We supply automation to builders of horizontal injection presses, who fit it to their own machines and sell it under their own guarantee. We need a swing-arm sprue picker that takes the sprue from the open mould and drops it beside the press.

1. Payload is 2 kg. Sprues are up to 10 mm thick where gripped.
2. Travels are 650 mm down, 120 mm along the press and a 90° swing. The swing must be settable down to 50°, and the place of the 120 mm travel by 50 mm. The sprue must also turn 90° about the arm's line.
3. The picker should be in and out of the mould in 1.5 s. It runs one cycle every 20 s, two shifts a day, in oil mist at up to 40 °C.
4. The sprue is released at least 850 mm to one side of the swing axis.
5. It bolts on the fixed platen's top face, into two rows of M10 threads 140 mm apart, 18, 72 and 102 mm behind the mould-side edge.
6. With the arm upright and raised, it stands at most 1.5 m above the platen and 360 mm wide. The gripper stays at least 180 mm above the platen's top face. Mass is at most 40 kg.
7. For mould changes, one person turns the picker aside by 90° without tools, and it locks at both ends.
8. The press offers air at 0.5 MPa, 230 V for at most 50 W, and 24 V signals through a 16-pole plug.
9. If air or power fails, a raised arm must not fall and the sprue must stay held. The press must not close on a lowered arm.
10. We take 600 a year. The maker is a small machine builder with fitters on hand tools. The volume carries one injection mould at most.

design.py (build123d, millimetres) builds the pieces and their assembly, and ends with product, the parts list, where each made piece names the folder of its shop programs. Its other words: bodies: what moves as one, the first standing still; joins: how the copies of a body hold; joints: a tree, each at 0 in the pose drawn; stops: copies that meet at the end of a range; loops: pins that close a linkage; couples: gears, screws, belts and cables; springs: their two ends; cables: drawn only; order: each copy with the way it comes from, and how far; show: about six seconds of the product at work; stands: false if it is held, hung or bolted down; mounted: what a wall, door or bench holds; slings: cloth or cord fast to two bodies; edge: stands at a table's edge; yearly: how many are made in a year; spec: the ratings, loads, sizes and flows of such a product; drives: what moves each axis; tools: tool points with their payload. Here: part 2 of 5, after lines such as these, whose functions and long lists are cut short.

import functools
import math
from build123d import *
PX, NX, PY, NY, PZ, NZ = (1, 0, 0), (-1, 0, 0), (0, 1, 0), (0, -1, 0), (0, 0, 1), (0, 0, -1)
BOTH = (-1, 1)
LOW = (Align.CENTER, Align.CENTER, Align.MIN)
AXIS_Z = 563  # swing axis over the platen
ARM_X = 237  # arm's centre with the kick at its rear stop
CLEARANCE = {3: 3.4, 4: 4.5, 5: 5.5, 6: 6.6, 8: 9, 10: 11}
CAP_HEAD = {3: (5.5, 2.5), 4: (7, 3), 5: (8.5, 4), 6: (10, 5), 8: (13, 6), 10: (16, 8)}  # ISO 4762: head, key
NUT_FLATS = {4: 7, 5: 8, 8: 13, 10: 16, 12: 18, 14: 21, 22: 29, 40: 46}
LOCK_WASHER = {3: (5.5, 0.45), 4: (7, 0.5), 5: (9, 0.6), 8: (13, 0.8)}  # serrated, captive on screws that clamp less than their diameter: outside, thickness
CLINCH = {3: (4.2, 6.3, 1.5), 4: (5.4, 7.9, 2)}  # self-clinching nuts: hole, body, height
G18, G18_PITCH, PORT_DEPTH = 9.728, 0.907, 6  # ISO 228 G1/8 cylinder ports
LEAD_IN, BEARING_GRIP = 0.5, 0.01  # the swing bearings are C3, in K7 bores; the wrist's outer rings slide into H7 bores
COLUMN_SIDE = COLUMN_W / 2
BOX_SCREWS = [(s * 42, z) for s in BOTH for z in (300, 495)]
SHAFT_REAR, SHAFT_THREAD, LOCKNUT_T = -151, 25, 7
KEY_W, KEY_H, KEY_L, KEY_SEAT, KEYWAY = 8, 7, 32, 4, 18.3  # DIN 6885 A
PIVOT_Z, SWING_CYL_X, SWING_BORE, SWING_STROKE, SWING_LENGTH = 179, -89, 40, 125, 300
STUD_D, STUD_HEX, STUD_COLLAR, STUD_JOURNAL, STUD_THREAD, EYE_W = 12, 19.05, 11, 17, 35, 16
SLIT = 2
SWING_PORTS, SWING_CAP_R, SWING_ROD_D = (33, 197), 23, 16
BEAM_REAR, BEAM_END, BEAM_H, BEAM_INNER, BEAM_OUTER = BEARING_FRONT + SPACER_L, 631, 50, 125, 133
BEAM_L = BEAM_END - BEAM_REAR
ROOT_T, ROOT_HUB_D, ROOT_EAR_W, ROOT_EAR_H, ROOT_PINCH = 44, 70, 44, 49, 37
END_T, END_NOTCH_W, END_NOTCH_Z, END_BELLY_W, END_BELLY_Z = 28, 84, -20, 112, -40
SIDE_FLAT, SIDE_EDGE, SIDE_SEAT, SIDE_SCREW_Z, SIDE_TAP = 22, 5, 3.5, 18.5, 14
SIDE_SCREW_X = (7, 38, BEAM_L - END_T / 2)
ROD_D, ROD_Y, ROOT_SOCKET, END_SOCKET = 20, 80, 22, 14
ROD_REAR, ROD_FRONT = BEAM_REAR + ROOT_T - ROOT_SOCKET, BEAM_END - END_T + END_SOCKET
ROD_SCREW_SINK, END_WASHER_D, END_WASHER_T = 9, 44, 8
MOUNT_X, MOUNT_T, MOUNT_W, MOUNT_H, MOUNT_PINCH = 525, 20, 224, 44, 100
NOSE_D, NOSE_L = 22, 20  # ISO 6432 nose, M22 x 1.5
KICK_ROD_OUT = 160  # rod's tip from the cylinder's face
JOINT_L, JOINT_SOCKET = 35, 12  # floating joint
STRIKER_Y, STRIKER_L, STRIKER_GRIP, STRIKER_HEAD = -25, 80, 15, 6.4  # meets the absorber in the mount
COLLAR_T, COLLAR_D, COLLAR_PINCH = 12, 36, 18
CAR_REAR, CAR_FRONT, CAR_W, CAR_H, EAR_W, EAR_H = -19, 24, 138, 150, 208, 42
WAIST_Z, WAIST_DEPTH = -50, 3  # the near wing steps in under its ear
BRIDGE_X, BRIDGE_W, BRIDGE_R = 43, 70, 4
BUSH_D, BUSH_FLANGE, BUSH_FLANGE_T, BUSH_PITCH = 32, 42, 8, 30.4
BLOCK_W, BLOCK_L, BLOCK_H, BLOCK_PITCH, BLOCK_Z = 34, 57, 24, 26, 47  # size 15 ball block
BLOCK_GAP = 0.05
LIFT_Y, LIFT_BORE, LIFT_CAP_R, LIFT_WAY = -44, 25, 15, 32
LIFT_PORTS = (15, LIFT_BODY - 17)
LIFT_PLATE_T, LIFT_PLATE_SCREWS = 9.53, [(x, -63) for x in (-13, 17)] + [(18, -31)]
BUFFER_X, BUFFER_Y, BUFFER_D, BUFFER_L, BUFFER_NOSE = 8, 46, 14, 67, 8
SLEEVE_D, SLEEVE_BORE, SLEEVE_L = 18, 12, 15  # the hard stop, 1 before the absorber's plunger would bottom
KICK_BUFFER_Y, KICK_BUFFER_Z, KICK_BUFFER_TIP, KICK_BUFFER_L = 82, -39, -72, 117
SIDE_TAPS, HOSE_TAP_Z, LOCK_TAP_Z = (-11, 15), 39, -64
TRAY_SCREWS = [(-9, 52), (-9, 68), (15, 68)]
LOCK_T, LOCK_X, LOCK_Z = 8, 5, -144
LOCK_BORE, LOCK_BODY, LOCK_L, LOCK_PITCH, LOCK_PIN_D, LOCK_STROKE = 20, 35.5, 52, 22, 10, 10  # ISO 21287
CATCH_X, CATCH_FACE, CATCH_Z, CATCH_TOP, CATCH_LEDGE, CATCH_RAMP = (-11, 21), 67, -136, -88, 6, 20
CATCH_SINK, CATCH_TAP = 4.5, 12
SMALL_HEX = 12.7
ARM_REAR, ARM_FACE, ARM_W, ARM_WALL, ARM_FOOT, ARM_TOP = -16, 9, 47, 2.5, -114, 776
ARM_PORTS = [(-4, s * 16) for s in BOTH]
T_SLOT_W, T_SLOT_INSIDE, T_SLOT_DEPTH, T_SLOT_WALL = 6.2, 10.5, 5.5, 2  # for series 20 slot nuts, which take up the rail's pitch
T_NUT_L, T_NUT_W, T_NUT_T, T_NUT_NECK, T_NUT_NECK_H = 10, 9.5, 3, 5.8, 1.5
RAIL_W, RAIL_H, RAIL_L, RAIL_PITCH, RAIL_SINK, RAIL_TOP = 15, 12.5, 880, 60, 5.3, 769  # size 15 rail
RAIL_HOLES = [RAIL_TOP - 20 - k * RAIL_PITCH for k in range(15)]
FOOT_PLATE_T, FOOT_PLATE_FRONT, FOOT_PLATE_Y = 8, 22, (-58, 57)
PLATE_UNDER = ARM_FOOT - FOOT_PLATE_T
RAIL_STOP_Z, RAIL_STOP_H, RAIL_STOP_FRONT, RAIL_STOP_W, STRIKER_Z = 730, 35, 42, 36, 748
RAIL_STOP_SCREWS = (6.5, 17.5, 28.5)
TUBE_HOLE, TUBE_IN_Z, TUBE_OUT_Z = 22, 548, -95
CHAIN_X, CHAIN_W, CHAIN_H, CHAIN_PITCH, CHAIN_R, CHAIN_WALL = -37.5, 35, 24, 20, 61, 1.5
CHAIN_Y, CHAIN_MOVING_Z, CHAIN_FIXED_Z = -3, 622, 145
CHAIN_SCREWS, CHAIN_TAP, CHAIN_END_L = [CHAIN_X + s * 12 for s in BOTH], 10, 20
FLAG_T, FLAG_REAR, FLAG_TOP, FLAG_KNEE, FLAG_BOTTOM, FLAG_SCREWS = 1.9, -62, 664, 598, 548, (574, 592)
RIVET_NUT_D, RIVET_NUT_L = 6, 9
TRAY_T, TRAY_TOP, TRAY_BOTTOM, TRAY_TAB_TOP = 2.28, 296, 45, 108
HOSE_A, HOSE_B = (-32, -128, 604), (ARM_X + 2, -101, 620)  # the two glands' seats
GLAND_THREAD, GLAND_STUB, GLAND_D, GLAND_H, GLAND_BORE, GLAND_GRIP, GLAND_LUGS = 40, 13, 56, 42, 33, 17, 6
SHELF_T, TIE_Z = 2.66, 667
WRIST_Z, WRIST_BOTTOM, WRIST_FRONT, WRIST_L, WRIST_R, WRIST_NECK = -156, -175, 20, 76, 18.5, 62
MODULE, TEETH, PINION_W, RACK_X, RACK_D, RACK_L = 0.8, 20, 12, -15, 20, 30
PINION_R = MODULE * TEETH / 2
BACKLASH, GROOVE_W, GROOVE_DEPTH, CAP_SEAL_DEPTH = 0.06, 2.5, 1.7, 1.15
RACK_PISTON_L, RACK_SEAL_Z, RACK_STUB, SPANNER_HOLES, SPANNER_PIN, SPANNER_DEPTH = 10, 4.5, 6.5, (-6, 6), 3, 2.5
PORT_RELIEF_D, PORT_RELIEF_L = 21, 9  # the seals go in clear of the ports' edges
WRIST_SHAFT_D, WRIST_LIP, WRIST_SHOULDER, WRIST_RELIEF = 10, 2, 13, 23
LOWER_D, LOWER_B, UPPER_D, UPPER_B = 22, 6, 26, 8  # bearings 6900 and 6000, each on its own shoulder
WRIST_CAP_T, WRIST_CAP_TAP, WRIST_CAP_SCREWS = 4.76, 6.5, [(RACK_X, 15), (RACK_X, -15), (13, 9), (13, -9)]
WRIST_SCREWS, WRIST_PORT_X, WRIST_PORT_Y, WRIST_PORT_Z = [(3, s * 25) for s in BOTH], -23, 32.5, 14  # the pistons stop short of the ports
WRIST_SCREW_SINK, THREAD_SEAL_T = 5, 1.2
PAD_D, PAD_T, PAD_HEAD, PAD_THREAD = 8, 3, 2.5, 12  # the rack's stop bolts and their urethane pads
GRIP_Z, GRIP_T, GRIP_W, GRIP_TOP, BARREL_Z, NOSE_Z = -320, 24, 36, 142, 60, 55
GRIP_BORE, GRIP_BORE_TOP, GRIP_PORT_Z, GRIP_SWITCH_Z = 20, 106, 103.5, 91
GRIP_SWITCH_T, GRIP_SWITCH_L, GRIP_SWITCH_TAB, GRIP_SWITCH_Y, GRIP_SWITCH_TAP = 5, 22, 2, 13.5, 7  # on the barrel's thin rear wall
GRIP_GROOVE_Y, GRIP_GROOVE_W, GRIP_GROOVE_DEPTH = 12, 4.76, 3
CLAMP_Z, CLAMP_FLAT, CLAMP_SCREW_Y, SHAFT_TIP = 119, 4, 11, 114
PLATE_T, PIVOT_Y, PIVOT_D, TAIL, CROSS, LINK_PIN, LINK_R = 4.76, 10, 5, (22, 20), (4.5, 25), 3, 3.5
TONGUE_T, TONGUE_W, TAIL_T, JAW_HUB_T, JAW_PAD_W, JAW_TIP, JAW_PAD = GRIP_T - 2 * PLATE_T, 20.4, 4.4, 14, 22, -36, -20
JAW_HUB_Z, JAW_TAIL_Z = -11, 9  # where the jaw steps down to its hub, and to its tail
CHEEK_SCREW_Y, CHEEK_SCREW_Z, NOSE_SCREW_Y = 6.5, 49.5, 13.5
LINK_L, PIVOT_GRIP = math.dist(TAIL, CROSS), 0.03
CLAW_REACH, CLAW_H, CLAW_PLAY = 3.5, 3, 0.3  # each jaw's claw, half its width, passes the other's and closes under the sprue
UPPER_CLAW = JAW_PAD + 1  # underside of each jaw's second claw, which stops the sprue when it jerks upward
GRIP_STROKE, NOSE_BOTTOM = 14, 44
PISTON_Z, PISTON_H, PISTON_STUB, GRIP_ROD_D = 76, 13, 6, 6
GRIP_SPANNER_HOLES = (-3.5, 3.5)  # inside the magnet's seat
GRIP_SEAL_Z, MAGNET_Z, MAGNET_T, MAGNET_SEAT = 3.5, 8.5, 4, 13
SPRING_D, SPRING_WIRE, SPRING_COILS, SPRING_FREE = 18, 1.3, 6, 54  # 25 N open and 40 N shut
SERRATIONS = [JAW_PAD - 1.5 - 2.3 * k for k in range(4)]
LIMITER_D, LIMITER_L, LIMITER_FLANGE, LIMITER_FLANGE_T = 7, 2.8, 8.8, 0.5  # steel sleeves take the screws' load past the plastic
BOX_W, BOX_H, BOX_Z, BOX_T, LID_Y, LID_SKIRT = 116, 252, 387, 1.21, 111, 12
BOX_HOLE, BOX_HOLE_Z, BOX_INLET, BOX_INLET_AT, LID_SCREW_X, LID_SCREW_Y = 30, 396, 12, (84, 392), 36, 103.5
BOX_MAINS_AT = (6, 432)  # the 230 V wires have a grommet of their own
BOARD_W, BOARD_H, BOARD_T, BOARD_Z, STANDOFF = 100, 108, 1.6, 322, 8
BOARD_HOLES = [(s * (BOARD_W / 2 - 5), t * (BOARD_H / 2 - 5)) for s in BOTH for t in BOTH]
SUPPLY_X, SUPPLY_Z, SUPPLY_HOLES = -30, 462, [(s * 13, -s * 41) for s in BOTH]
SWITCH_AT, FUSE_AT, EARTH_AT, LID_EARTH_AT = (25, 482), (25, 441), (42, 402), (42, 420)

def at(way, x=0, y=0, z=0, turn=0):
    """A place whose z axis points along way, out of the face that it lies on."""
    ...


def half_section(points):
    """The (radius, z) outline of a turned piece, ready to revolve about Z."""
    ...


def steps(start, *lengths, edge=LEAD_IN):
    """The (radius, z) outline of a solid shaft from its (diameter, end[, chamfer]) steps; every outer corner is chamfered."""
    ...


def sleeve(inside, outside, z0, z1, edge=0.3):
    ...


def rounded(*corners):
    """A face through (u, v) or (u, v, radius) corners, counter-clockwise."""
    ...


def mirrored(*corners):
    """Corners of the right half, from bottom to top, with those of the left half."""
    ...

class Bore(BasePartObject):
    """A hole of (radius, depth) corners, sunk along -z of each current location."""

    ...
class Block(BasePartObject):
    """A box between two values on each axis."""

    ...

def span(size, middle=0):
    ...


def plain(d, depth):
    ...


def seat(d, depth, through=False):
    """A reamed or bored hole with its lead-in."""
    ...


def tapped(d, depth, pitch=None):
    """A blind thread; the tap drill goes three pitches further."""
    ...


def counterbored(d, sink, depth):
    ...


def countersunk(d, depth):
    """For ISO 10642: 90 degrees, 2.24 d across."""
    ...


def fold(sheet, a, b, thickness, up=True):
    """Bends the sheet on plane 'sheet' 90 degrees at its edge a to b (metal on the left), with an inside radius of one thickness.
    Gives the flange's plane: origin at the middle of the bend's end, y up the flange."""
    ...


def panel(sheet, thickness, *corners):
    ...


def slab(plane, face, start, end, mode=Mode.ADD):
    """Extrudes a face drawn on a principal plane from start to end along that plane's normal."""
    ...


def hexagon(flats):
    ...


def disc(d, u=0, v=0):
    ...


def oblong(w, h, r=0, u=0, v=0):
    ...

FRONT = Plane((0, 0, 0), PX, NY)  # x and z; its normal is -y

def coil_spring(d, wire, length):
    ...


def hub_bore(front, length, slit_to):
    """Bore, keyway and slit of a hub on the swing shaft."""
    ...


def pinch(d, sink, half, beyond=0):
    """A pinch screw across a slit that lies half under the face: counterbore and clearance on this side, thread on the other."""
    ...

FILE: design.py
def folded_tray(floor, width, height, depth):
    """A tray of outside sizes width x height x depth on the plane floor, with open corner seams."""
    w, h = width / 2 - 2 * BOX_T, height / 2 - 2 * BOX_T
    corners = [(-w, -h), (w, -h), (w, h), (-w, h)]
    panel(floor, BOX_T, *corners)
    for a, b in zip(corners, corners[1:] + corners[:1]):
        half = math.dist(a, b) / 2
        panel(fold(floor, a, b, BOX_T), BOX_T, *mirrored((half, 0), (half + 1, 1.5), (half + 1, depth - 2 * BOX_T, 1)))


def lid_screws(reach):
    return [at((0, 0, t), s * LID_SCREW_X, LID_SCREW_Y, BOX_Z + t * reach) for t in BOTH for s in BOTH]


STANDOFFS = [(x, BOARD_Z + z) for x, z in BOARD_HOLES] + [(SUPPLY_X + x, SUPPLY_Z - z) for x, z in SUPPLY_HOLES]


def make_control_box():
    with BuildPart() as box:
        folded_tray(Plane((0, COLUMN_SIDE, BOX_Z), NX, PY), BOX_W, BOX_H, LID_Y - COLUMN_SIDE - 2.5)
        for d, places in ((CLEARANCE[5], BOX_SCREWS), (4.2, STANDOFFS), (4, [EARTH_AT]), (BOX_HOLE, [(0, BOX_HOLE_Z)]), (BOX_INLET, [BOX_MAINS_AT])):
            with Locations(*[at(NY, x, COLUMN_SIDE, z) for x, z in places]):
                plain(d, BOX_T)
        with Locations(at(NX, -BOX_W / 2, *BOX_INLET_AT)):
            plain(BOX_INLET, BOX_T)
        with Locations(*lid_screws(BOX_H / 2)):
            plain(CLINCH[3][0], BOX_T)
    return box.part


def make_box_lid():
    over = 2 * BOX_T + 0.3
    with BuildPart() as lid:
        folded_tray(Plane((0, LID_Y, BOX_Z), PX, NY), BOX_W + over + 0.3, BOX_H + over, LID_SKIRT)
        with Locations(*lid_screws((BOX_H + over) / 2)):
            plain(CLEARANCE[3], BOX_T)
        Block(span(12.9, SWITCH_AT[0]), (LID_Y - BOX_T, LID_Y), span(19.2, SWITCH_AT[1]), Mode.SUBTRACT)
        with Locations(at(PY, FUSE_AT[0], LID_Y, FUSE_AT[1])):
            plain(12.2, BOX_T)
        with Locations(at(PY, LID_EARTH_AT[0], LID_Y, LID_EARTH_AT[1])):
            plain(4, BOX_T)
    return lid.part


def make_control_board():
    with BuildPart() as board:
        slab(Plane.XY, oblong(BOARD_W, BOARD_H), 0, BOARD_T)
        with Locations(*[(x, y, BOARD_T) for x, y in BOARD_HOLES]):
            plain(3.2, BOARD_T)
    return board.part


# ---------------------------------------------------------------- beam and kick


def side_taps(xs):
    return [at((0, s, 0), x, s * BEAM_INNER, t * SIDE_SCREW_Z) for s in BOTH for t in BOTH for x in xs]


def make_beam_root():
    with BuildPart() as root:
        with BuildSketch(Plane.YZ) as outline:
            Rectangle(2 * BEAM_INNER, BEAM_H)
            Circle(ROOT_HUB_D / 2)
            add(oblong(ROOT_EAR_W, ROOT_EAR_H, 4, 0, -ROOT_EAR_H / 2))
            fillet([v for v in outline.vertices() if abs(v.X) < ROOT_HUB_D / 2 and abs(v.Y - BEAM_H / 2) < 0.01], 12)
            for s in BOTH:
                add(oblong(7, 14, 0, s * (ROOT_EAR_W / 2 + 3.5), -BEAM_H / 2))
                add(disc(14, s * (ROOT_EAR_W / 2 + 7), -BEAM_H / 2 - 7), mode=Mode.SUBTRACT)
        extrude(amount=ROOT_T)
        hub_bore(ROOT_T, ROOT_T, -ROOT_EAR_H)
        with Locations(*[at(PX, ROOT_T, s * ROD_Y) for s in BOTH]):
            seat(ROD_D, ROOT_SOCKET)
        with Locations(*[at(NX, 0, s * ROD_Y) for s in BOTH]):
            counterbored(8, ROD_SCREW_SINK, ROOT_T)
        with Locations(at(NY, ROOT_T / 2, -ROOT_EAR_W / 2 - 3, -ROOT_PINCH)):
            pinch(10, 13, ROOT_EAR_W / 2 + 3)
        with Locations(*side_taps(SIDE_SCREW_X[:2])):
            tapped(5, SIDE_TAP)
    return root.part


def make_beam_end():
    """Dips under the kick cylinder."""
    top, notch, belly = BEAM_H / 2, END_NOTCH_W / 2, END_BELLY_W / 2
    with BuildPart() as end:
        with BuildSketch(Plane.YZ) as outline:
            with BuildLine():
                Polyline((belly, -top), (BEAM_INNER, -top), (BEAM_INNER, top), (notch, top), (notch, END_NOTCH_Z + 11))
                ThreePointArc((notch, END_NOTCH_Z + 11), (0, END_NOTCH_Z), (-notch, END_NOTCH_Z + 11))
                Polyline((-notch, END_NOTCH_Z + 11), (-notch, top), (-BEAM_INNER, top), (-BEAM_INNER, -top), (-belly, -top))
                ThreePointArc((-belly, -top), (0, END_BELLY_Z), (belly, -top))
            make_face()
            fillet([v for v in outline.vertices() if abs(v.X) < BEAM_INNER - 1], 9)
        extrude(amount=END_T)
        with Locations(*[at(NX, 0, s * ROD_Y) for s in BOTH]):
            seat(ROD_D, END_SOCKET)
        with Locations(*[at(PX, END_T, s * ROD_Y) for s in BOTH]):
            counterbored(8, ROD_SCREW_SINK, END_T)
        with Locations(*side_taps([END_T / 2])):
            tapped(5, SIDE_TAP)
    return end.part


def side_section():
    """Thickness along u from the inner face, height along v."""
    top, flat, crown = BEAM_H / 2, SIDE_FLAT / 2, BEAM_OUTER - BEAM_INNER
    upper = [(crown, flat, 6), (SIDE_EDGE, top, 1), (0, top, 0.5), (0, flat + 1, 0.5), (3, flat - 2, 1)]
    return rounded(*upper, *[(u, -v, r) for u, v, r in upper[::-1]])


def make_beam_side():
    """Along X, crowned toward +Y; turned half a turn about X it serves the other side."""
    with BuildPart() as side:
        slab(Plane.YZ, side_section(), 0, BEAM_L)
        with Locations(*[at(PY, x, SIDE_SEAT + 5, t * SIDE_SCREW_Z) for x in SIDE_SCREW_X for t in BOTH]):
            counterbored(5, 5, 10)
    return side.part


def make_cylinder_mount():
    """Slides along both rods to place the kick's stroke."""
    with BuildPart() as mount:
        slab(Plane.YZ, oblong(MOUNT_W, MOUNT_H, 3), 0, MOUNT_T)
        with Locations(*[at(PX, MOUNT_T, s * ROD_Y) for s in BOTH]):
            seat(ROD_D, MOUNT_T, through=True)
        for d, y in ((NOSE_D, 0), (BUFFER_D, STRIKER_Y)):
            with Locations(at(PX, MOUNT_T, y)):
                plain(d, MOUNT_T)
        for s in BOTH:
            Block((0, MOUNT_T), (s * ROD_Y, s * MOUNT_W), span(SLIT), Mode.SUBTRACT)
        with Locations(*[at(PZ, MOUNT_T / 2, s * MOUNT_PINCH, MOUNT_H / 2) for s in BOTH]):
            pinch(6, 7, MOUNT_H / 2)
    return mount.part


def make_stop_collar():
    """About the far guide rod; the carriage's shock absorber strikes its tab at the rear of the kick."""
    r, tab = COLLAR_D / 2, KICK_BUFFER_Z - 11
    with BuildPart() as collar:
        slab(Plane.YZ, rounded((-r, r, 8), (-r, -r), (-9, tab, 6), (13, tab, 6), (13, -r, 12), (r + 8, -13, 2), (r + 8, r, 2)), 0, COLLAR_T)
        with Locations(at(PX, COLLAR_T)):
            seat(ROD_D, COLLAR_T, through=True)
        Block((0, COLLAR_T), (0, COLLAR_D), span(SLIT), Mode.SUBTRACT)
        with Locations(at(PZ, COLLAR_T / 2, COLLAR_PINCH, r)):
            pinch(5, 6, r)
    return collar.part


PUSH_ROD_L = MOUNT_X + MOUNT_T - KICK_ROD_OUT + JOINT_SOCKET - JOINT_L - ARM_X - BRIDGE_X


def make_push_rod():
    """Joins the carriage to the kick cylinder's floating joint"""
    with BuildPart() as rod:
        revolve(half_section(steps(-10, (8, -2, 0.9), (6.2, 0), (16, PUSH_ROD_L, 0))), Axis.Z)
        slab(Plane.XY, hexagon(SMALL_HEX), -10, PUSH_ROD_L, Mode.INTERSECT)
        with Locations(at(PZ, z=PUSH_ROD_L)):
            tapped(8, 16)
    return rod.part


# ---------------------------------------------------------------- carriage

BLOCK_SEAT = ARM_FACE + BLOCK_H
BLOCK_SCREWS = [(s * BLOCK_PITCH / 2, k * BLOCK_Z + t * BLOCK_PITCH / 2) for k in BOTH for s in BOTH for t in BOTH]
BRACKET_TAPS = [at((0, s, 0), x, s * CAR_W / 2, z) for s, z in ((-1, HOSE_TAP_Z), (1, LOCK_TAP_Z)) for x in SIDE_TAPS] + [at(PY, x, CAR_W / 2, z) for x, z in TRAY_SCREWS]
BRACKET_TAP = 9.5
BUSH_SCREWS = [(k * ROD_Y + s * BUSH_PITCH / 2, t * BUSH_PITCH / 2) for k in BOTH for s in BOTH for t in BOTH]


def bush_screws(reach=0):
    return [at((s, 0, 0), x + s * reach, y, z) for s, x in ((-1, CAR_REAR), (1, CAR_FRONT)) for y, z in BUSH_SCREWS]


def make_carriage():
    wing, waist, ear, top = CAR_W / 2, CAR_W / 2 - WAIST_DEPTH, EAR_H / 2, CAR_H / 2
    upper = mirrored((EAR_W / 2, -ear, 3), (EAR_W / 2, ear, 3), (wing, ear, 7), (wing, top))
    with BuildPart() as carriage:
        slab(Plane.YZ, rounded((wing, -top), (wing, -ear, 7), *upper, (-waist, -ear, 7), (-waist, WAIST_Z + 4, 7), (-wing, WAIST_Z), (-wing, -top)), CAR_REAR, CAR_FRONT)
        slab(Plane.XY, rounded((CAR_FRONT, -BRIDGE_W / 2), (BRIDGE_X, -BRIDGE_W / 2, BRIDGE_R), (BRIDGE_X, BRIDGE_W / 2, BRIDGE_R), (CAR_FRONT, BRIDGE_W / 2)), -top, top)
        Block((CAR_REAR, ARM_FACE + 2), span(ARM_W + 3), span(CAR_H), Mode.SUBTRACT)
        Block((CAR_REAR, BLOCK_SEAT), span(BLOCK_W + 1), span(CAR_H), Mode.SUBTRACT)
        with Locations(*[at(NX, CAR_REAR, s * ROD_Y) for s in BOTH]):
            seat(BUSH_D, CAR_FRONT - CAR_REAR, through=True)
        with Locations(*bush_screws()):
            tapped(5, 11)
        with Locations(*[at(PX, BRIDGE_X, y, z) for y, z in BLOCK_SCREWS]):
            counterbored(4, 4.5, BRIDGE_X - BLOCK_SEAT)
        with Locations(at(PX, BRIDGE_X)):
            plain(8, BRIDGE_X - BLOCK_SEAT)
        with Locations(at(PX, BRIDGE_X, STRIKER_Y)):
            tapped(10, STRIKER_GRIP + 3)
        with Locations(at(NZ, 0, LIFT_Y, -top)):
            plain(LIFT_WAY, CAR_H)
        with Locations(at(NX, CAR_REAR, LIFT_Y, LIFT_PORTS[0] - top)):
            plain(17, -CAR_REAR - 10)
        with Locations(at(PZ, BUFFER_X, BUFFER_Y, top), at(NZ, BUFFER_X, BUFFER_Y, -top)):
            tapped(BUFFER_D, 55, 1.5)
        with Locations(*[at(NZ, x, y, -top) for x, y in LIFT_PLATE_SCREWS]):
            tapped(5, 12)
        with Locations(*BRACKET_TAPS):
            tapped(5, BRACKET_TAP)
    return carriage.part


def make_cylinder_plate():
    """Under the carriage; the vertical cylinder's nose screws into it."""
    with BuildPart() as plate:
        slab(Plane.XY, rounded((CAR_REAR - 1, -CAR_W / 2 - 1, 4), (CAR_FRONT + 2, -CAR_W / 2 - 1, 4), (CAR_FRONT + 2, -ARM_W / 2 - 1, 2), (CAR_REAR - 1, -ARM_W / 2 - 1, 4)), -LIFT_PLATE_T, 0)
        with Locations((0, LIFT_Y)):
            plain(NOSE_D, LIFT_PLATE_T)
        with Locations(*[at(NZ, x, y, -LIFT_PLATE_T) for x, y in LIFT_PLATE_SCREWS]):
            countersunk(5, LIFT_PLATE_T)
    return plate.part


SENSOR_Z = ARM_FOOT - FOOT_PLATE_T / 2
LOCK_SCREWS = [(LOCK_X + s * LOCK_PITCH / 2, LOCK_Z + s * LOCK_PITCH / 2) for s in BOTH]


def make_lock_bracket():
    """Carries the kick's shock absorber, the arm-up switch and the drop lock."""
    y, face, head = CAR_W / 2, CAR_W / 2 + LOCK_T, KICK_BUFFER_Y + 12
    low, high, neck = LOCK_Z - LOCK_BODY / 2 - 2, KICK_BUFFER_Z + 11, KICK_BUFFER_Z - 12
    with BuildPart() as bracket:
        slab(Plane.YZ, rounded((y, low), (face, low), (face, neck, 7), (head, neck, 4), (head, high, 4), (y, high)), CAR_REAR, CAR_FRONT)
        with Locations(at(PX, CAR_FRONT, KICK_BUFFER_Y, KICK_BUFFER_Z)):
            plain(BUFFER_D, CAR_FRONT - CAR_REAR)
        for d, places in ((CLEARANCE[5], [(x, LOCK_TAP_Z) for x in SIDE_TAPS]), (8, [(LOCK_X, SENSOR_Z)]), (LOCK_PIN_D + 0.2, [(LOCK_X, LOCK_Z)]), (4, LOCK_SCREWS)):
            with Locations(*[at(PY, x, face, z) for x, z in places]):
                plain(d, LOCK_T)
    return bracket.part


def catch_screws(y):
    return [at(PY, LOCK_X + s * 10, y, SENSOR_Z) for s in BOTH]


def make_catch():
    """On the foot plate's end. The ramp pushes the lock's pin back when the arm is raised by hand, the pin shoots under it, and the arm-up switch sees its face"""
    end = FOOT_PLATE_Y[1]
    crest = CATCH_TOP - (CATCH_FACE - end - 1) / math.tan(math.radians(CATCH_RAMP))
    outline = rounded((end - CATCH_LEDGE, CATCH_Z), (CATCH_FACE, CATCH_Z), (CATCH_FACE, crest), (end + 1, CATCH_TOP), (end, CATCH_TOP), (end, PLATE_UNDER), (end - CATCH_LEDGE, PLATE_UNDER))
    with BuildPart() as catch:
        slab(Plane.YZ, outline, *CATCH_X)
        with Locations(*catch_screws(CATCH_FACE)):
            counterbored(4, CATCH_SINK, CATCH_FACE - end)
    return catch.part


def make_hose_bracket():
    x, y, z = HOSE_B[0] - ARM_X, HOSE_B[1], HOSE_B[2] - AXIS_Z
    half, top, back = GLAND_D / 2 - 2, z - 2 * SHELF_T, FRONT.offset(CAR_W / 2)
    with BuildPart() as bracket:
        panel(back, SHELF_T, (x - half, HOSE_TAP_Z - 8, 4), (x + half, HOSE_TAP_Z - 8, 4), (x + half, top), (x - half, top))
        panel(fold(back, (x + half, top), (x - half, top), SHELF_T), SHELF_T, *mirrored((half, 0), (half, half - y - CAR_W / 2 - 2 * SHELF_T, half - 1)))
        with Locations(at(PZ, x, y, z)):
            plain(GLAND_THREAD + 0.5, SHELF_T)
        with Locations(*[at(PY, u, -CAR_W / 2, HOSE_TAP_Z) for u in SIDE_TAPS]):
            plain(CLEARANCE[5], SHELF_T)
    return bracket.part


TRAY_Y = CHAIN_Y + 2 * CHAIN_R + CHAIN_H / 2


def make_chain_tray():
    """A channel behind the chain's fixed leg, with a foot that reaches the carriage's far side."""
    t, back = TRAY_T, Plane((0, TRAY_Y + TRAY_T, 0), PX, NY)
    left, right = CHAIN_X - CHAIN_W / 2 - 1 + t, CHAIN_X + CHAIN_W / 2 + 1 - t
    half, leg, wall = (TRAY_TOP - TRAY_BOTTOM) / 2, TRAY_Y - CAR_W / 2 - 3 * t, CHAIN_H - t
    tab = TRAY_TAB_TOP - TRAY_BOTTOM
    with BuildPart() as tray:
        panel(back, t, (left, TRAY_BOTTOM), (right, TRAY_BOTTOM), (right, TRAY_TOP), (left, TRAY_TOP))
        panel(fold(back, (left, TRAY_TOP), (left, TRAY_BOTTOM), t), t, (-half, 0), (half, 0), (half, wall - 10, 3), (half - 30, wall, 10), (-half, wall, 8))
        front = fold(back, (right, TRAY_BOTTOM), (right, TRAY_TOP), t)
        panel(front, t, (-half, 0), (half, 0), (half, leg), (half - tab, leg), (half - tab, wall, 8), (30 - half, wall, 10), (-half, wall - 10, 3))
        reach = CAR_FRONT + 3 - right - 3 * t
        panel(fold(front, (half, leg), (half - tab, leg), t, up=False), t, (-tab / 2, 0), (tab / 2, 0), (tab / 2, reach, 3), (-tab / 2, reach, 28))
        with Locations(*[at(NY, x, CAR_W / 2, z) for x, z in TRAY_SCREWS]):
            plain(CLEARANCE[5], t)
        with Locations(*[at(NY, x, TRAY_Y, CHAIN_FIXED_Z - CHAIN_END_L / 2) for x in CHAIN_SCREWS]):
            plain(CLEARANCE[3], t)
    return tray.part


# ---------------------------------------------------------------- arm


def arm_section():
    """A box with a T-slot under the rail and two screw ports."""
    middle, depth = (ARM_REAR + ARM_FACE) / 2, ARM_FACE - ARM_REAR
    rear, front, side, (x, y) = ARM_REAR + ARM_WALL, ARM_FACE - ARM_WALL, ARM_W / 2 - ARM_WALL, ARM_PORTS[1]
    lip, floor, mouth, inside = ARM_FACE - T_SLOT_WALL, ARM_FACE - T_SLOT_DEPTH, T_SLOT_W / 2, T_SLOT_INSIDE / 2
    t_slot = [(ARM_FACE, mouth + 0.5), (ARM_FACE - 0.5, mouth), (lip, mouth, 0.4), (lip, inside, 0.4), (floor, inside, 0.4)]
    half = [(floor - T_SLOT_WALL, inside + T_SLOT_WALL, 2), (front, inside + T_SLOT_WALL, 1), (front, side, 1), (x + 4.6, side, 1), (x + 4.6, y - 4.6, 4), (x - 4.6, y - 4.6, 4), (x - 4.6, side, 1), (rear, side, 1)]
    with BuildSketch() as section:
        add(oblong(depth, ARM_W, 2, middle))
        for void in (half, t_slot):
            add(rounded(*void, *[(u, -v, *r) for u, v, *r in void[::-1]]), mode=Mode.SUBTRACT)
        with Locations(*ARM_PORTS):
            Circle(2.1, mode=Mode.SUBTRACT)
    return section.sketch.face()


def make_arm():
    with BuildPart() as arm:
        slab(Plane.XY, arm_section(), ARM_FOOT, ARM_TOP)
        with Locations(*[at(NZ, x, y, ARM_FOOT) for x, y in ARM_PORTS]):
            plain(5, 16)
        with Locations(*[at(NX, ARM_REAR, 0, z) for z in (TUBE_IN_Z, TUBE_OUT_Z)]):
            plain(TUBE_HOLE, ARM_WALL)
        with Locations(*[at(NX, ARM_REAR, CHAIN_Y, z) for z in FLAG_SCREWS]):
            plain(RIVET_NUT_D, ARM_WALL)
    return arm.part


def make_foot_plate():
    near, far = FOOT_PLATE_Y
    with BuildPart() as plate:
        slab(Plane.XY, rounded((ARM_REAR, near, 4), (FOOT_PLATE_FRONT, near, 4), (FOOT_PLATE_FRONT, far, 1), (ARM_REAR, far, 4)), 0, FOOT_PLATE_T)
        with Locations(*[at(NZ, x, y) for x, y in ARM_PORTS]):
            countersunk(5, FOOT_PLATE_T)
        with Locations(at(NZ)):
            plain(17, 1)  # clears the wrist bearing's inner ring
        for d, places in ((CLEARANCE[10], [(0, LIFT_Y)]), (5, WRIST_SCREWS)):
            with Locations(*[at(NZ, x, y) for x, y in places]):
                plain(d, FOOT_PLATE_T)
        with Locations(*[Pos(0, 0, -PLATE_UNDER) * place for place in catch_screws(far)]):
            tapped(4, CATCH_TAP)
    return plate.part


RAIL_WAIST_X = ARM_FACE + 6


def make_rail_stop():
    """Set along the rail to give the depth of the stroke; its finger strikes the upper shock absorber."""
    rear, side, slot, roof = ARM_FACE + 1, RAIL_STOP_W / 2, RAIL_W / 2, ARM_FACE + RAIL_H + 3
    finger, tip = ARM_W / 2 + 11, BUFFER_Y + 10
    jaw = [(rear, slot), (roof, slot), (roof, -slot - 0.3), (rear, -slot - 0.3), (rear, -side, 1), (RAIL_STOP_FRONT, -side, 2)]
    with BuildPart() as stop:
        slab(Plane.XY, rounded(*jaw, (RAIL_STOP_FRONT, side), (rear, side)), 0, RAIL_STOP_H)
        slab(Plane.XY, rounded((rear, side), (RAIL_STOP_FRONT, side), (BUFFER_X + 12, tip, 6), (BUFFER_X - 9, tip, 6), (BUFFER_X - 9, finger, 4), (rear, finger - 5, 6)), STRIKER_Z - RAIL_STOP_Z, RAIL_STOP_H)
        with Locations(*[at(NY, RAIL_WAIST_X, -side, z) for z in RAIL_STOP_SCREWS]):
            plain(5, side - slot)
    return stop.part


FLAG_Y = CHAIN_Y - CHAIN_H / 2


def make_chain_bracket():
    """Holds the chain's moving end behind the arm."""
    t, face = FLAG_T, Plane((0, FLAG_Y - FLAG_T, 0), NX, PY)
    edge, low, high = -ARM_REAR + 2 * t, FLAG_SCREWS[0] - 8, FLAG_SCREWS[1] + 8
    with BuildPart() as bracket:
        panel(face, t, (edge, FLAG_BOTTOM, 1), (-FLAG_REAR, FLAG_KNEE, 3), (-FLAG_REAR, FLAG_TOP, 3), (edge, FLAG_TOP, 1), (edge, high + 3), (edge + 3, high + 3, 1), (edge + 3, high, 1),
              (edge, high), (edge, low), (edge + 3, low, 1), (edge + 3, low - 3, 1), (edge, low - 3))
        panel(fold(face, (edge, high), (edge, low), t), t, *mirrored(((high - low) / 2, 0), ((high - low) / 2, 18, 3)))
        with BuildSketch(FRONT.offset(-FLAG_Y)):  # L slot for a cable tie
            for corner, size in (((-48, 638), (3, 22)), ((-38, 628.5), (23, 3))):
                with Locations(corner):
                    RectangleRounded(*size, 1.2)
        extrude(amount=t, mode=Mode.SUBTRACT)
        with Locations(*[at(PY, x, FLAG_Y, CHAIN_MOVING_Z - CHAIN_END_L / 2) for x in CHAIN_SCREWS]):
            plain(CLEARANCE[3], t)
        with Locations(*[at(PX, ARM_REAR, CHAIN_Y, z) for z in FLAG_SCREWS]):
            plain(CLEARANCE[4], t)
    return bracket.part


# ---------------------------------------------------------------- wrist

WRIST_TOP, WRIST_FLOOR = PLATE_UNDER - WRIST_Z, WRIST_BOTTOM - WRIST_Z


def wrist_outline():
    return rounded((RACK_X - WRIST_R, -WRIST_R, WRIST_R - 0.5), (WRIST_FRONT, -WRIST_R, 3), (WRIST_FRONT, WRIST_R, 3), (RACK_X - WRIST_R, WRIST_R, WRIST_R - 0.5))


def wrist_cap_screws(reach):
    return [at((0, s, 0), x, s * reach, z) for s in BOTH for x, z in WRIST_CAP_SCREWS]


def make_wrist_block():
    """About the wrist axis, at the height of the rack."""
    blend, barrel, relief = 7, (RACK_X - 0.5, 0.5), PORT_RELIEF_D / 2
    taper, lip = (relief - RACK_D / 2) / math.tan(math.radians(30)), WRIST_TOP - WRIST_FLOOR - WRIST_LIP
    mouth = lip - LOWER_B - (WRIST_RELIEF - LOWER_D) / 2 / math.tan(math.radians(30))
    z = barrel[1] + math.sqrt((WRIST_R - 0.5 + blend) ** 2 - (blend - 0.5) ** 2)
    with BuildSketch() as neck:
        add(rounded(barrel, (WRIST_FRONT, barrel[1]), (WRIST_FRONT, WRIST_TOP), (RACK_X, WRIST_TOP), (RACK_X, z), (RACK_X - blend, z)))
        add(disc(2 * blend, RACK_X - blend, z), mode=Mode.SUBTRACT)
    with BuildPart() as block:
        slab(FRONT, wrist_outline(), *span(WRIST_L))
        slab(FRONT, neck.sketch.face(), *span(WRIST_NECK))
        with Locations(at(PZ, z=WRIST_TOP)):
            seat(UPPER_D, UPPER_B)
            Bore((WRIST_RELIEF / 2, 0), (WRIST_RELIEF / 2, mouth), (LOWER_D / 2, lip - LOWER_B), (LOWER_D / 2, lip))
            plain(17, WRIST_TOP + WRIST_R)
        with Locations(*[at((0, s, 0), RACK_X, s * WRIST_L / 2) for s in BOTH]):
            Bore((12, 0), (12, CAP_SEAL_DEPTH), (relief, CAP_SEAL_DEPTH), (relief, PORT_RELIEF_L), (RACK_D / 2, PORT_RELIEF_L + taper), (RACK_D / 2, WRIST_L / 2 + 1))
        with Locations(*wrist_cap_screws(WRIST_L / 2)):
            tapped(3, WRIST_CAP_TAP)
        with Locations(*[at(NZ, x, y, -WRIST_R) for x, y in WRIST_SCREWS]):
            counterbored(5, WRIST_SCREW_SINK, WRIST_TOP + WRIST_R)
        with Locations(*[at(PZ, WRIST_PORT_X, s * WRIST_PORT_Y, WRIST_PORT_Z) for s in BOTH]):
            Bore((4.75, -10), (4.75, 0), (2.5, 0), (2.5, 4.5), (2.1, 4.5), (2.1, 9), (0, 9.8))  # M5 air port, with a closed seat for its gasket
    return block.part


def make_wrist_cap():
    with BuildPart() as cap:
        slab(Plane.XY, wrist_outline(), *span(WRIST_CAP_T))
        for d, places in ((CLEARANCE[3], WRIST_CAP_SCREWS), (5, [(RACK_X, 0)])):
            with Locations(*[(x, y, WRIST_CAP_T / 2) for x, y in places]):
                plain(d, WRIST_CAP_T)
    return cap.part


def land(bore, end):
    """The step of a piston that runs in the bore."""
    return bore - 0.08, end, 0.3


def seal_groove(bore, z):
    """A land and the groove after it; a 2 mm O-ring is squeezed 15%."""
    return land(bore, z - GROOVE_W / 2), (bore - 2 * GROOVE_DEPTH, z + GROOVE_W / 2)


def spanner_holes(ys, crown):
    """Blind holes for a pin spanner in a piston's crown."""
    with Locations(*[(0, y, crown) for y in ys]):
        Bore((SPANNER_PIN / 2, 0), (SPANNER_PIN / 2, SPANNER_DEPTH), (0, SPANNER_DEPTH + 0.3 * SPANNER_PIN))


RACK_PITCH_X = -PINION_R - RACK_X
RACK_GAPS, RACK_TAP = [(k - 5.5) * math.pi * MODULE for k in range(12)], RACK_STUB + 1.5


def make_wrist_rack():
    """Along Z, teeth toward +X."""
    flank, tip, root = math.tan(math.radians(20)), RACK_PITCH_X + MODULE, RACK_PITCH_X - 1.25 * MODULE
    half = math.pi * MODULE / 4 + BACKLASH / 2
    with BuildPart() as rack:
        revolve(half_section(steps(-RACK_L / 2, land(RACK_D, RACK_L / 2))), Axis.Z)
        Block((tip, RACK_D), span(RACK_D), span(RACK_L), Mode.SUBTRACT)
        with Locations(*[at((0, 0, s), z=s * RACK_L / 2) for s in BOTH]):
            tapped(5, RACK_TAP)
        for z in RACK_GAPS:
            wide, narrow = half + MODULE * flank, half - 1.25 * MODULE * flank
            slab(FRONT, rounded((tip, z + wide), (root, z + narrow), (root, z - narrow), (tip, z - wide)), *span(RACK_D), Mode.SUBTRACT)
    return rack.part


def make_wrist_piston():
    """One goes in from each end and screws into the rack, so that no seal passes the pinion's window."""
    with BuildPart() as piston:
        revolve(half_section(steps(-RACK_STUB, (5, -1.6, 0.6), (3.8, 0), *seal_groove(RACK_D, RACK_SEAL_Z), land(RACK_D, RACK_PISTON_L))), Axis.Z)
        spanner_holes(SPANNER_HOLES, RACK_PISTON_L)
    return piston.part


def pinion_outline():
    """Involute teeth at 20 degrees, one of them on +X."""
    base, tip, root = PINION_R * math.cos(math.radians(20)), PINION_R + MODULE, PINION_R - 1.25 * MODULE
    involute = lambda r: math.tan(math.acos(base / r)) - math.acos(base / r)
    half = lambda r: math.degrees((math.pi * MODULE / 2 - BACKLASH) / (2 * PINION_R) + involute(PINION_R) - involute(max(r, base)))
    radii = [root, base, (base + PINION_R) / 2, PINION_R, (PINION_R + tip) / 2, tip]
    tooth = [(r, -half(r)) for r in radii] + [(r, half(r)) for r in radii[::-1]]
    spot = lambda r, angle: Vector(r, 0).rotate(Axis.Z, angle)
    edges = []
    for k in range(TEETH):
        turn = 360 * k / TEETH
        p = [spot(r, turn + angle) for r, angle in tooth]
        edges += [Edge.make_line(p[0], p[1]), Edge.make_spline(p[1:6]), Edge.make_three_point_arc(p[5], spot(tip, turn), p[6]), Edge.make_spline(p[6:11]), Edge.make_line(p[10], p[11]),
                  Edge.make_three_point_arc(p[11], spot(root, turn + 180 / TEETH), spot(root, turn + 360 / TEETH - half(root)))]
    return Face(Wire(edges))


def wrist_shaft_steps(pinion):
    low, high, tip = WRIST_FLOOR + WRIST_LIP + LOWER_B, WRIST_TOP - UPPER_B, GRIP_Z + SHAFT_TIP - WRIST_Z
    press = WRIST_SHAFT_D + 0.01
    return steps(tip, (WRIST_SHAFT_D - 0.02, low - LOWER_B - 1), (press, low), (WRIST_SHOULDER, -PINION_W / 2, 0), (pinion, PINION_W / 2, 0), (WRIST_SHOULDER, high - 0.1, 0), (press, WRIST_TOP - 0.2))

def make_wrist_shaft():
    with BuildPart() as shaft:
        revolve(half_section(wrist_shaft_steps(WRIST_SHOULDER + 0.6)), Axis.Z)
        slab(Plane.XY, pinion_outline(), *span(PINION_W))
        Block((CLAMP_FLAT, WRIST_SHAFT_D), span(WRIST_SHAFT_D), (GRIP_Z + CLAMP_Z - WRIST_Z, GRIP_Z + GRIP_TOP - WRIST_Z), Mode.SUBTRACT)
    return shaft.part


# ---------------------------------------------------------------- gripper

CLAMP_MIDDLE = (CLAMP_Z + GRIP_TOP) / 2


def make_gripper_barrel():
    with BuildPart() as barrel:
        slab(Plane.XY, oblong(GRIP_T, GRIP_W), BARREL_Z, GRIP_TOP)
        Block((CLAMP_FLAT - 0.5, GRIP_T), span(GRIP_W), (CLAMP_Z, GRIP_TOP), Mode.SUBTRACT)
        for s in BOTH:
            Block((GRIP_T / 2 - GRIP_GROOVE_DEPTH, GRIP_T), span(GRIP_GROOVE_W, s * GRIP_GROOVE_Y), (BARREL_Z, CLAMP_Z), Mode.SUBTRACT)
        with Locations(at(PZ, z=GRIP_TOP)):
            seat(WRIST_SHAFT_D, GRIP_TOP - SHAFT_TIP + 2)
        with Locations(at(NZ, z=BARREL_Z)):
            seat(GRIP_BORE, GRIP_BORE_TOP - BARREL_Z)
        with Locations(*[at(NZ, 0, s * NOSE_SCREW_Y, BARREL_Z) for s in BOTH]):
            tapped(3, 8)
        with Locations(*[at(PX, CLAMP_FLAT - 0.5, s * CLAMP_SCREW_Y, CLAMP_MIDDLE) for s in BOTH]):
            tapped(4, 10)
        with Locations(at(PY, 0, GRIP_W / 2, GRIP_PORT_Z)):
            Bore((2.5, 0), (2.5, 4.5), (2.1, 4.5), (2.1, 12))  # M5 air port
        with Locations(at(NX, -GRIP_T / 2, GRIP_SWITCH_Y, GRIP_SWITCH_Z)):
            tapped(3, GRIP_SWITCH_TAP)
    return barrel.part


def make_clamp_cap():
    """Bears on the wrist shaft's flat, between its shoulders."""
    with BuildPart() as cap:
        slab(Plane.YZ, oblong(GRIP_W, GRIP_TOP - CLAMP_Z - 0.4, 1), CLAMP_FLAT, GRIP_T / 2)
        with Locations(*[at(PX, GRIP_T / 2, s * CLAMP_SCREW_Y) for s in BOTH]):
            counterbored(4, 4.2, GRIP_T)
    return cap.part


def make_gripper_nose():
    """Closes the barrel, guides the rod and seats the spring."""
    with BuildPart() as nose:
        slab(Plane.XY, oblong(GRIP_T, GRIP_W), NOSE_Z, BARREL_Z)
        slab(Plane.XY, oblong(TONGUE_T, TONGUE_W), NOSE_BOTTOM, NOSE_Z)
        with Locations(at(PZ, z=BARREL_Z)):
            seat(GRIP_ROD_D, BARREL_Z - NOSE_BOTTOM)
        with Locations(*[at(PZ, 0, s * NOSE_SCREW_Y, BARREL_Z) for s in BOTH]):
            plain(CLEARANCE[3], BARREL_Z - NOSE_Z)
        with Locations(*[at(PX, TONGUE_T / 2, s * CHEEK_SCREW_Y, CHEEK_SCREW_Z) for s in BOTH]):
            plain(3, TONGUE_T)
        with Locations(at(PZ, 5, 0, BARREL_Z)):
            plain(1.5, BARREL_Z - NOSE_BOTTOM)  # vent
    return nose.part


def make_grip_piston():
    """Solid, so that no air passes the seal; a pin spanner draws its stub tight in the rod, which is held by its cross head."""
    low, high = span(MAGNET_T, MAGNET_Z)
    with BuildPart() as piston:
        revolve(half_section(steps(-PISTON_STUB, (3, -1.2, 0.4), (2.3, 0), *seal_groove(GRIP_BORE, GRIP_SEAL_Z), land(GRIP_BORE, low), (MAGNET_SEAT, high), land(GRIP_BORE, PISTON_H))), Axis.Z)
        spanner_holes(GRIP_SPANNER_HOLES, PISTON_H)
    return piston.part


def make_grip_rod():
    """A stem with a flat cross head for the toggle links."""
    low, shoulder, top = CROSS[1] - 4, NOSE_BOTTOM - GRIP_STROKE, PISTON_Z
    with BuildPart() as rod:
        revolve(half_section(steps(low, (18, shoulder), (GRIP_ROD_D - 0.05, top, 0))), Axis.Z)
        for s in BOTH:
            Block((s * TAIL_T / 2, s * 10), span(20), (low, shoulder + LEAD_IN), Mode.SUBTRACT)
        with Locations(*[at(PX, TAIL_T / 2, s * CROSS[0], CROSS[1]) for s in BOTH]):
            plain(LINK_PIN - 0.02, TAIL_T)
        with Locations(at(PZ, z=top)):
            tapped(3, 8.5)
    return rod.part


def make_cheek():
    """Flat on XY, countersunk on top."""
    with BuildPart() as cheek:
        slab(Plane.XY, rounded(*mirrored((15, -7, 6), (18.5, 8, 20), (29, TAIL[1], 3), (18, 34, 15), (13, NOSE_Z, 2))), 0, PLATE_T)
        with Locations(*[(s * PIVOT_Y, 0, PLATE_T) for s in BOTH]):
            plain(PIVOT_D - PIVOT_GRIP, PLATE_T)
        with Locations(*[(s * CHEEK_SCREW_Y, CHEEK_SCREW_Z, PLATE_T) for s in BOTH]):
            countersunk(3, PLATE_T)
    return cheek.part


def make_toggle_link():
    with BuildPart() as link:
        with BuildSketch():
            with Locations((LINK_L / 2, 0)):
                SlotCenterToCenter(LINK_L, 2 * LINK_R)
            with Locations((0, 0), (LINK_L, 0)):
                Circle(LINK_PIN / 2 + 0.015, mode=Mode.SUBTRACT)
        extrude(amount=PLATE_T)
    return link.part


def make_jaw():
    """The jaw on the +Y side, closed."""
    y, z = TAIL
    claw = [(0, JAW_TIP + CLAW_H), (-CLAW_REACH, JAW_TIP + CLAW_H), (-CLAW_REACH, JAW_TIP, 2)]
    outline = rounded(*claw, (5.5, JAW_TIP, 2), (16, -4, 10), (17.5, 5, 8), (y + 6.5, z + 1.5, 3.5), (y - 1.5, z + 6, 3.5), (3.5, 2, 5), (4, JAW_PAD + 6, 6), (0, JAW_PAD))
    with BuildPart() as jaw:
        slab(Plane.YZ, outline, *span(JAW_PAD_W))
        for s in BOTH:
            Block((s * JAW_HUB_T / 2, s * JAW_PAD_W), (-1, 40), (JAW_HUB_Z, 40), Mode.SUBTRACT)
            Block((s * TAIL_T / 2, s * JAW_PAD_W), (-1, 40), (JAW_TAIL_Z, 40), Mode.SUBTRACT)
        Block((-CLAW_PLAY, JAW_PAD_W), span(JAW_PAD_W), (JAW_TIP, JAW_TIP + CLAW_H + CLAW_PLAY), Mode.SUBTRACT)
        Block((-CLAW_PLAY, JAW_PAD_W), (-1, CLAW_REACH + 0.5), (JAW_PAD, UPPER_CLAW + CLAW_H + 1), Mode.SUBTRACT)  # room for the other jaw's upper claw
        Block((-JAW_PAD_W / 2, -CLAW_PLAY), (-CLAW_REACH, 6), (UPPER_CLAW, UPPER_CLAW + CLAW_H))
        for d, place in ((PIVOT_D + 0.03, (PIVOT_Y, 0)), (LINK_PIN - 0.02, TAIL)):
            with Locations(at(PX, JAW_PAD_W / 2, *place)):
                plain(d, JAW_PAD_W)
        for z in SERRATIONS:
            slab(Plane.YZ, rounded((0, z - 0.7), (0.7, z), (0, z + 0.7)), *span(JAW_PAD_W), Mode.SUBTRACT)
    return jaw.part


def make_grip_spring():
    return coil_spring(SPRING_D, SPRING_WIRE, PISTON_Z - BARREL_Z)


# ---------------------------------------------------------------- bought: fasteners, seals and bearings


def turned(points):
    with BuildPart() as part:
        revolve(half_section(points), Axis.Z)
    return part.part


def socket_screw(d, length, head, key):
    """head: its (radius, z) outline from the shank outward."""
    tip, top = min(0.12 * d, 0.6), head[-1][1]
    with BuildPart() as screw:
        revolve(half_section([(0, -length), (d / 2 - tip, -length), (d / 2, tip - length), *head, (0, top)]), Axis.Z)
        slab(Plane.XY, hexagon(key), top - 0.45 * d, top, Mode.SUBTRACT)
    return screw.part


@functools.cache
def cap_screw(d, length):
    head, key = CAP_HEAD[d]
    return socket_screw(d, length, [(d / 2, 0), (head / 2, 0), (head / 2, 0.9 * d), (head / 2 - 0.1 * d, d)], key)


@functools.cache
def button_screw(d, length):
    return socket_screw(d, length, [(d / 2, 0), (0.95 * d, 0), (0.95 * d, 0.08 * d), (0.86 * d, 0.22 * d), (0.4 * d, 0.55 * d)], 0.6 * d)


@functools.cache
def flat_screw(d, length):
    return socket_screw(d, length, [(d / 2, -0.62 * d), (1.12 * d, 0)], 0.6 * d)


@functools.cache
def with_washer(screw, d, length):
    """A screw with its captive lock washer, which lies under z = 0."""
    outside, thickness = LOCK_WASHER[d]
    with BuildPart() as pair:
        add(screw(d, length))
        Cylinder(outside / 2, thickness, align=(Align.CENTER, Align.CENTER, Align.MAX))
    return pair.part


@functools.cache
def set_screw(d, length):
    return socket_screw(d, length, [(d / 2, 0)], d / 2)


@functools.cache
def nut(d, height):
    flats = NUT_FLATS[d]
    with BuildPart() as part:
        revolve(half_section([(d / 2, 0), (flats / 2, 0), (0.6 * flats, 0.06 * flats), (0.6 * flats, height - 0.06 * flats), (flats / 2, height), (d / 2, height)]), Axis.Z)
        slab(Plane.XY, hexagon(flats), 0, height, Mode.INTERSECT)
    return part.part


def lock_nut(d, height, collar):
    """ISO 7040, with its nylon collar."""
    flats = NUT_FLATS[d]
    with BuildPart() as part:
        add(nut(d, height))
        revolve(half_section([(d / 2, height), (0.47 * flats, height), (0.4 * flats, height + collar), (d / 2, height + collar)]), Axis.Z)
    return part.part


def hexagon_bolt(d, length, head):
    with BuildPart() as bolt:
        add(nut(d, head))
        revolve(half_section([(0, -length), (d / 2 - 0.6, -length), (d / 2, 0.6 - length), (d / 2, head), (0, head)]), Axis.Z)
    return bolt.part


@functools.cache
def ring(inside, outside, height):
    return turned([(inside / 2, 0), (outside / 2, 0), (outside / 2, height), (inside / 2, height)])


@functools.cache
def dowel(d, length):
    return turned(steps(0, (d, length), edge=0.3))


@functools.cache
def o_ring(bore, cord):
    with BuildPart() as seal:
        Torus((bore + cord) / 2, cord / 2)
    return seal.part


def make_e_clip():
    with BuildPart() as clip:
        add(ring(10, 20, 1.2))
        Block((0, 10), span(8.6), (0, 1.2), Mode.SUBTRACT)
    return clip.part


def make_key():
    with BuildPart() as key:
        with BuildSketch():
            SlotOverall(KEY_L, KEY_W)
        extrude(amount=KEY_H)
    return key.part


def make_shaft_locknut():
    with BuildPart() as locknut:
        revolve(half_section(sleeve(SHAFT_THREAD, 38, 0, LOCKNUT_T, 0.6)), Axis.Z)
        with PolarLocations(19, 4):
            Box(4, 5, LOCKNUT_T, align=LOW, mode=Mode.SUBTRACT)
    return locknut.part


@functools.cache
def clinch_nut(d):
    hole, body, height = CLINCH[d]
    return turned([(d / 2, -0.9), (hole / 2, -0.9), (hole / 2, 0), (body / 2, 0), (body / 2, height), (d / 2, height)])


def make_cover_sleeve():
    """Its flange holds the cover, and its foot stands on the valve plate's cheek."""
    bore, body, flange = CLEARANCE[4] / 2, LIMITER_D / 2, LIMITER_FLANGE / 2
    return turned([(bore, -LIMITER_L), (body - 0.2, -LIMITER_L), (body, 0.2 - LIMITER_L), (body, 0), (flange, 0), (flange, LIMITER_FLANGE_T), (bore, LIMITER_FLANGE_T)])


def make_rivet_nut():
    """As set: flush outside, bulged behind the arm's wall."""
    r, bulge = RIVET_NUT_D / 2, -ARM_WALL - 1.5
    return turned([(2, -RIVET_NUT_L), (r, -RIVET_NUT_L), (r, bulge), (r + 1, bulge), (r + 1, -ARM_WALL), (r, -ARM_WALL), (r, 0), (2, 0)])


def make_slot_nut():
    """It bears on the slot's lips at z = 0; its neck stands between them."""
    with BuildPart() as part:
        Box(T_NUT_L, T_NUT_W, T_NUT_T, align=(Align.CENTER, Align.CENTER, Align.MAX))
        Box(T_NUT_L, T_NUT_NECK, T_NUT_NECK_H, align=(Align.CENTER, Align.CENTER, Align.MIN))
        Hole(2)
    return part.part


ROD_L, ROD_TAP = ROD_FRONT - ROD_REAR, 22


def make_guide_rod():
    with BuildPart() as rod:
        revolve(half_section(steps(0, (ROD_D - 0.02, ROD_L, 1))), Axis.Z)  # g6
        with Locations(at(PZ, z=ROD_L), at(NZ)):
            tapped(8, ROD_TAP)
    return rod.part


def linear_bushing(length, inside):
    """inside: how far it reaches into the carriage, beyond its flange."""
    with BuildPart() as bushing:
        revolve(half_section(sleeve(ROD_D + 0.02, BUSH_D - 0.01, inside - length, inside, LEAD_IN)), Axis.Z)
        slab(Plane.XY, oblong(BUSH_FLANGE, BUSH_FLANGE, 4) - disc(BUSH_D - 2), -BUSH_FLANGE_T, 0)
        with Locations(*[at(NZ, s * BUSH_PITCH / 2, t * BUSH_PITCH / 2, -BUSH_FLANGE_T) for s in BOTH for t in BOTH]):
            Bore((4.6, 0), (4.6, 5), (2.75, 5), (2.75, BUSH_FLANGE_T))
    return bushing.part


def rail_section(play=0):
    side, waist = RAIL_W / 2 + play, RAIL_WAIST_X - ARM_FACE
    half = [(0, side), (waist - 3.2, side), (waist - 2.2, side - 1), (waist + 2.2, side - 1), (waist + 3.2, side), (RAIL_H - 1, side), (RAIL_H + play, side - 1)]
    return rounded(*[(u, -v) for u, v in half], *half[::-1])


def make_rail():
    with BuildPart() as rail:
        slab(Plane.XY, rail_section(), RAIL_TOP - RAIL_L, RAIL_TOP)
        with Locations(*[at(PX, RAIL_H, 0, z) for z in RAIL_HOLES]):
            Bore((3.75, 0), (3.75, RAIL_SINK), (2.25, RAIL_SINK), (2.25, RAIL_H))
    return rail.part


BLOCK_TAPS = [(s * BLOCK_PITCH / 2, t * BLOCK_PITCH / 2) for s in BOTH for t in BOTH]


def make_ball_block():
    with BuildPart() as block:
        Block((4.5, BLOCK_H), span(BLOCK_W), span(40))
        Block((4.5, BLOCK_H - 0.6), span(BLOCK_W - 1), span(BLOCK_L))
        slab(Plane.XY, rail_section(BLOCK_GAP), *span(BLOCK_L), Mode.SUBTRACT)
        with Locations(*[at(PX, BLOCK_H, y, z) for y, z in BLOCK_TAPS]):
            plain(4, 6)
    return block.part


def shock_absorber(length):
    """From its cap down."""
    return turned(steps(-BUFFER_NOSE - length, (BUFFER_D, -BUFFER_NOSE), (4, -6), (11, 0)))


def make_stop_sleeve():
    """Screwed home on an absorber's nose."""
    with BuildPart() as stop:
        revolve(half_section(sleeve(SLEEVE_BORE, SLEEVE_D, -SLEEVE_L, 0)), Axis.Z)
        with Locations(at(NZ, z=-SLEEVE_L)):
            plain(BUFFER_D, SLEEVE_L - BUFFER_NOSE)
    return stop.part


def make_rack_stop():
    """From the back of its pad outward; it is set from outside by its hexagon socket."""
    end = PAD_HEAD + PAD_THREAD
    with BuildPart() as stop:
        revolve(half_section(steps(0, (PAD_D, PAD_HEAD, 0), (5, end))), Axis.Z)
        slab(Plane.XY, hexagon(2.5), end - 2.5, end, Mode.SUBTRACT)
    return stop.part


# ---------------------------------------------------------------- bought: pneumatics


def air_port(way, flat, z, to):
    """A G1/8 port in an end cap, with its drilling to the bore at height to."""
    x, y = (flat * v for v in way[:2])
    with Locations(at(way, x, y, z)):
        Bore((9, -4), (9, 0), (G18 / 2, 0), (G18 / 2, PORT_DEPTH + 0.5))
    with Locations(at(PZ if to < z else NZ, *((flat - 4) * v for v in way[:2]), z)):
        plain(2, abs(to - z) + 1)


def round_barrel(bore, cap_r, body, ports, ways, room, rod):
    """ISO 6432 style: front face on z = 0, M22 x 1.5 nose below it."""
    with BuildPart() as barrel:
        revolve(half_section(steps(-NOSE_L, (NOSE_D, 0), (2 * cap_r, room[0] + 2), (bore + 2 + (bore < 25) * 2, room[1] - 2), (2 * cap_r, body, 1.5))), Axis.Z)
        with Locations(at(NZ, z=-NOSE_L)):
            Bore((rod / 2 + 0.03, 0), (rod / 2 + 0.03, NOSE_L + room[0]), (bore / 2, NOSE_L + room[0]), (bore / 2, NOSE_L + room[1]))
        for z, way, to in zip(ports, ways, room):
            air_port(way, cap_r - 2, z, to)
    return barrel.part


def piston_rod(bore, rod, tip, piston, length):
    return turned(steps(tip, (rod, piston), (bore - 0.06, piston + length)))


KICK_ROOM, LIFT_ROOM, SWING_ROOM = (24, 176), (28, 712), (43, 188)
KICK_WAYS, LIFT_WAYS, SWING_WAYS = (PX, PX), (NX, PX), (NY, NY)
LIFT_ROD_TIP = PLATE_UNDER - 12 + CAR_H / 2
SWING_NOSE, ROD_END_L, SWING_ROD_TIP, SWING_ROD_THREAD = 226, 50, 268, 26


def make_swing_barrel():
    """From its eye up, ports toward -Y."""
    with BuildPart() as barrel:
        revolve(half_section(steps(17, (2 * SWING_CAP_R, SWING_ROOM[0] + 4, 2), (SWING_BORE + 3, SWING_ROOM[1] - 4), (2 * SWING_CAP_R, 211, 2), (30, SWING_NOSE))), Axis.Z)
        slab(Plane.YZ, oblong(30, 35, 14, 0, 2.5) + oblong(30, 19, 0, 0, 10.5), *span(EYE_W))
        with Locations(at(PX, EYE_W / 2)):
            plain(STUD_D, EYE_W)
        with Locations(at(PZ, z=SWING_NOSE)):
            Bore((SWING_ROD_D / 2 + 0.03, 0), (SWING_ROD_D / 2 + 0.03, SWING_NOSE - SWING_ROOM[1]), (SWING_BORE / 2, SWING_NOSE - SWING_ROOM[1]), (SWING_BORE / 2, SWING_NOSE - SWING_ROOM[0]))
        for z, way, to in zip(SWING_PORTS, SWING_WAYS, SWING_ROOM):
            air_port(way, SWING_CAP_R - 2, z, to)
    return barrel.part


def make_swing_rod():
    return turned(steps(SWING_ROOM[0], (SWING_BORE - 0.06, SWING_ROOM[1] - SWING_STROKE), (SWING_ROD_D, SWING_ROD_TIP - SWING_ROD_THREAD), (12, SWING_ROD_TIP)))


def make_rod_end():
    with BuildPart() as eye:
        revolve(half_section(steps(-ROD_END_L, (22, -ROD_END_L + 7), (16, -13))), Axis.Z)
        slab(Plane.YZ, disc(32), *span(12))
        slab(Plane.YZ, disc(16), *span(EYE_W))
        with Locations(at(PX, EYE_W / 2)):
            plain(STUD_D, EYE_W)
        with Locations(at(NZ, z=-ROD_END_L)):
            plain(12, 22)
    return eye.part


def make_floating_joint():
    with BuildPart() as joint:
        revolve(half_section(steps(-14, (8, 0), (22, 22, 2), (14, JOINT_L))), Axis.Z)
        with Locations((0, 0, JOINT_L)):
            plain(8, JOINT_SOCKET + 2)
    return joint.part


FLOW_SOCKET, SMALL_FLOW_SOCKET = (23, 17), (18, 9)  # the tube's mouth, out from the port's axis and face


def flow_control(stem, socket, tube):
    """stem: the (diameter, end) steps of thread, body, needle and knob, after the thread's tip."""
    reach, height = socket
    with BuildPart() as valve:
        revolve(half_section(steps(*stem)), Axis.Z)
        slab(Plane.YZ, disc(2 * tube, 0, height), 0, reach)
        with Locations(at(PX, reach, 0, height)):
            Bore((tube / 2 + 0.1, 0), (tube / 2 + 0.1, 12), (tube / 4, 12), (tube / 4, reach + 1))
        with Locations(at(NZ, z=stem[0])):
            plain(tube / 2, height - stem[0])
    return valve.part
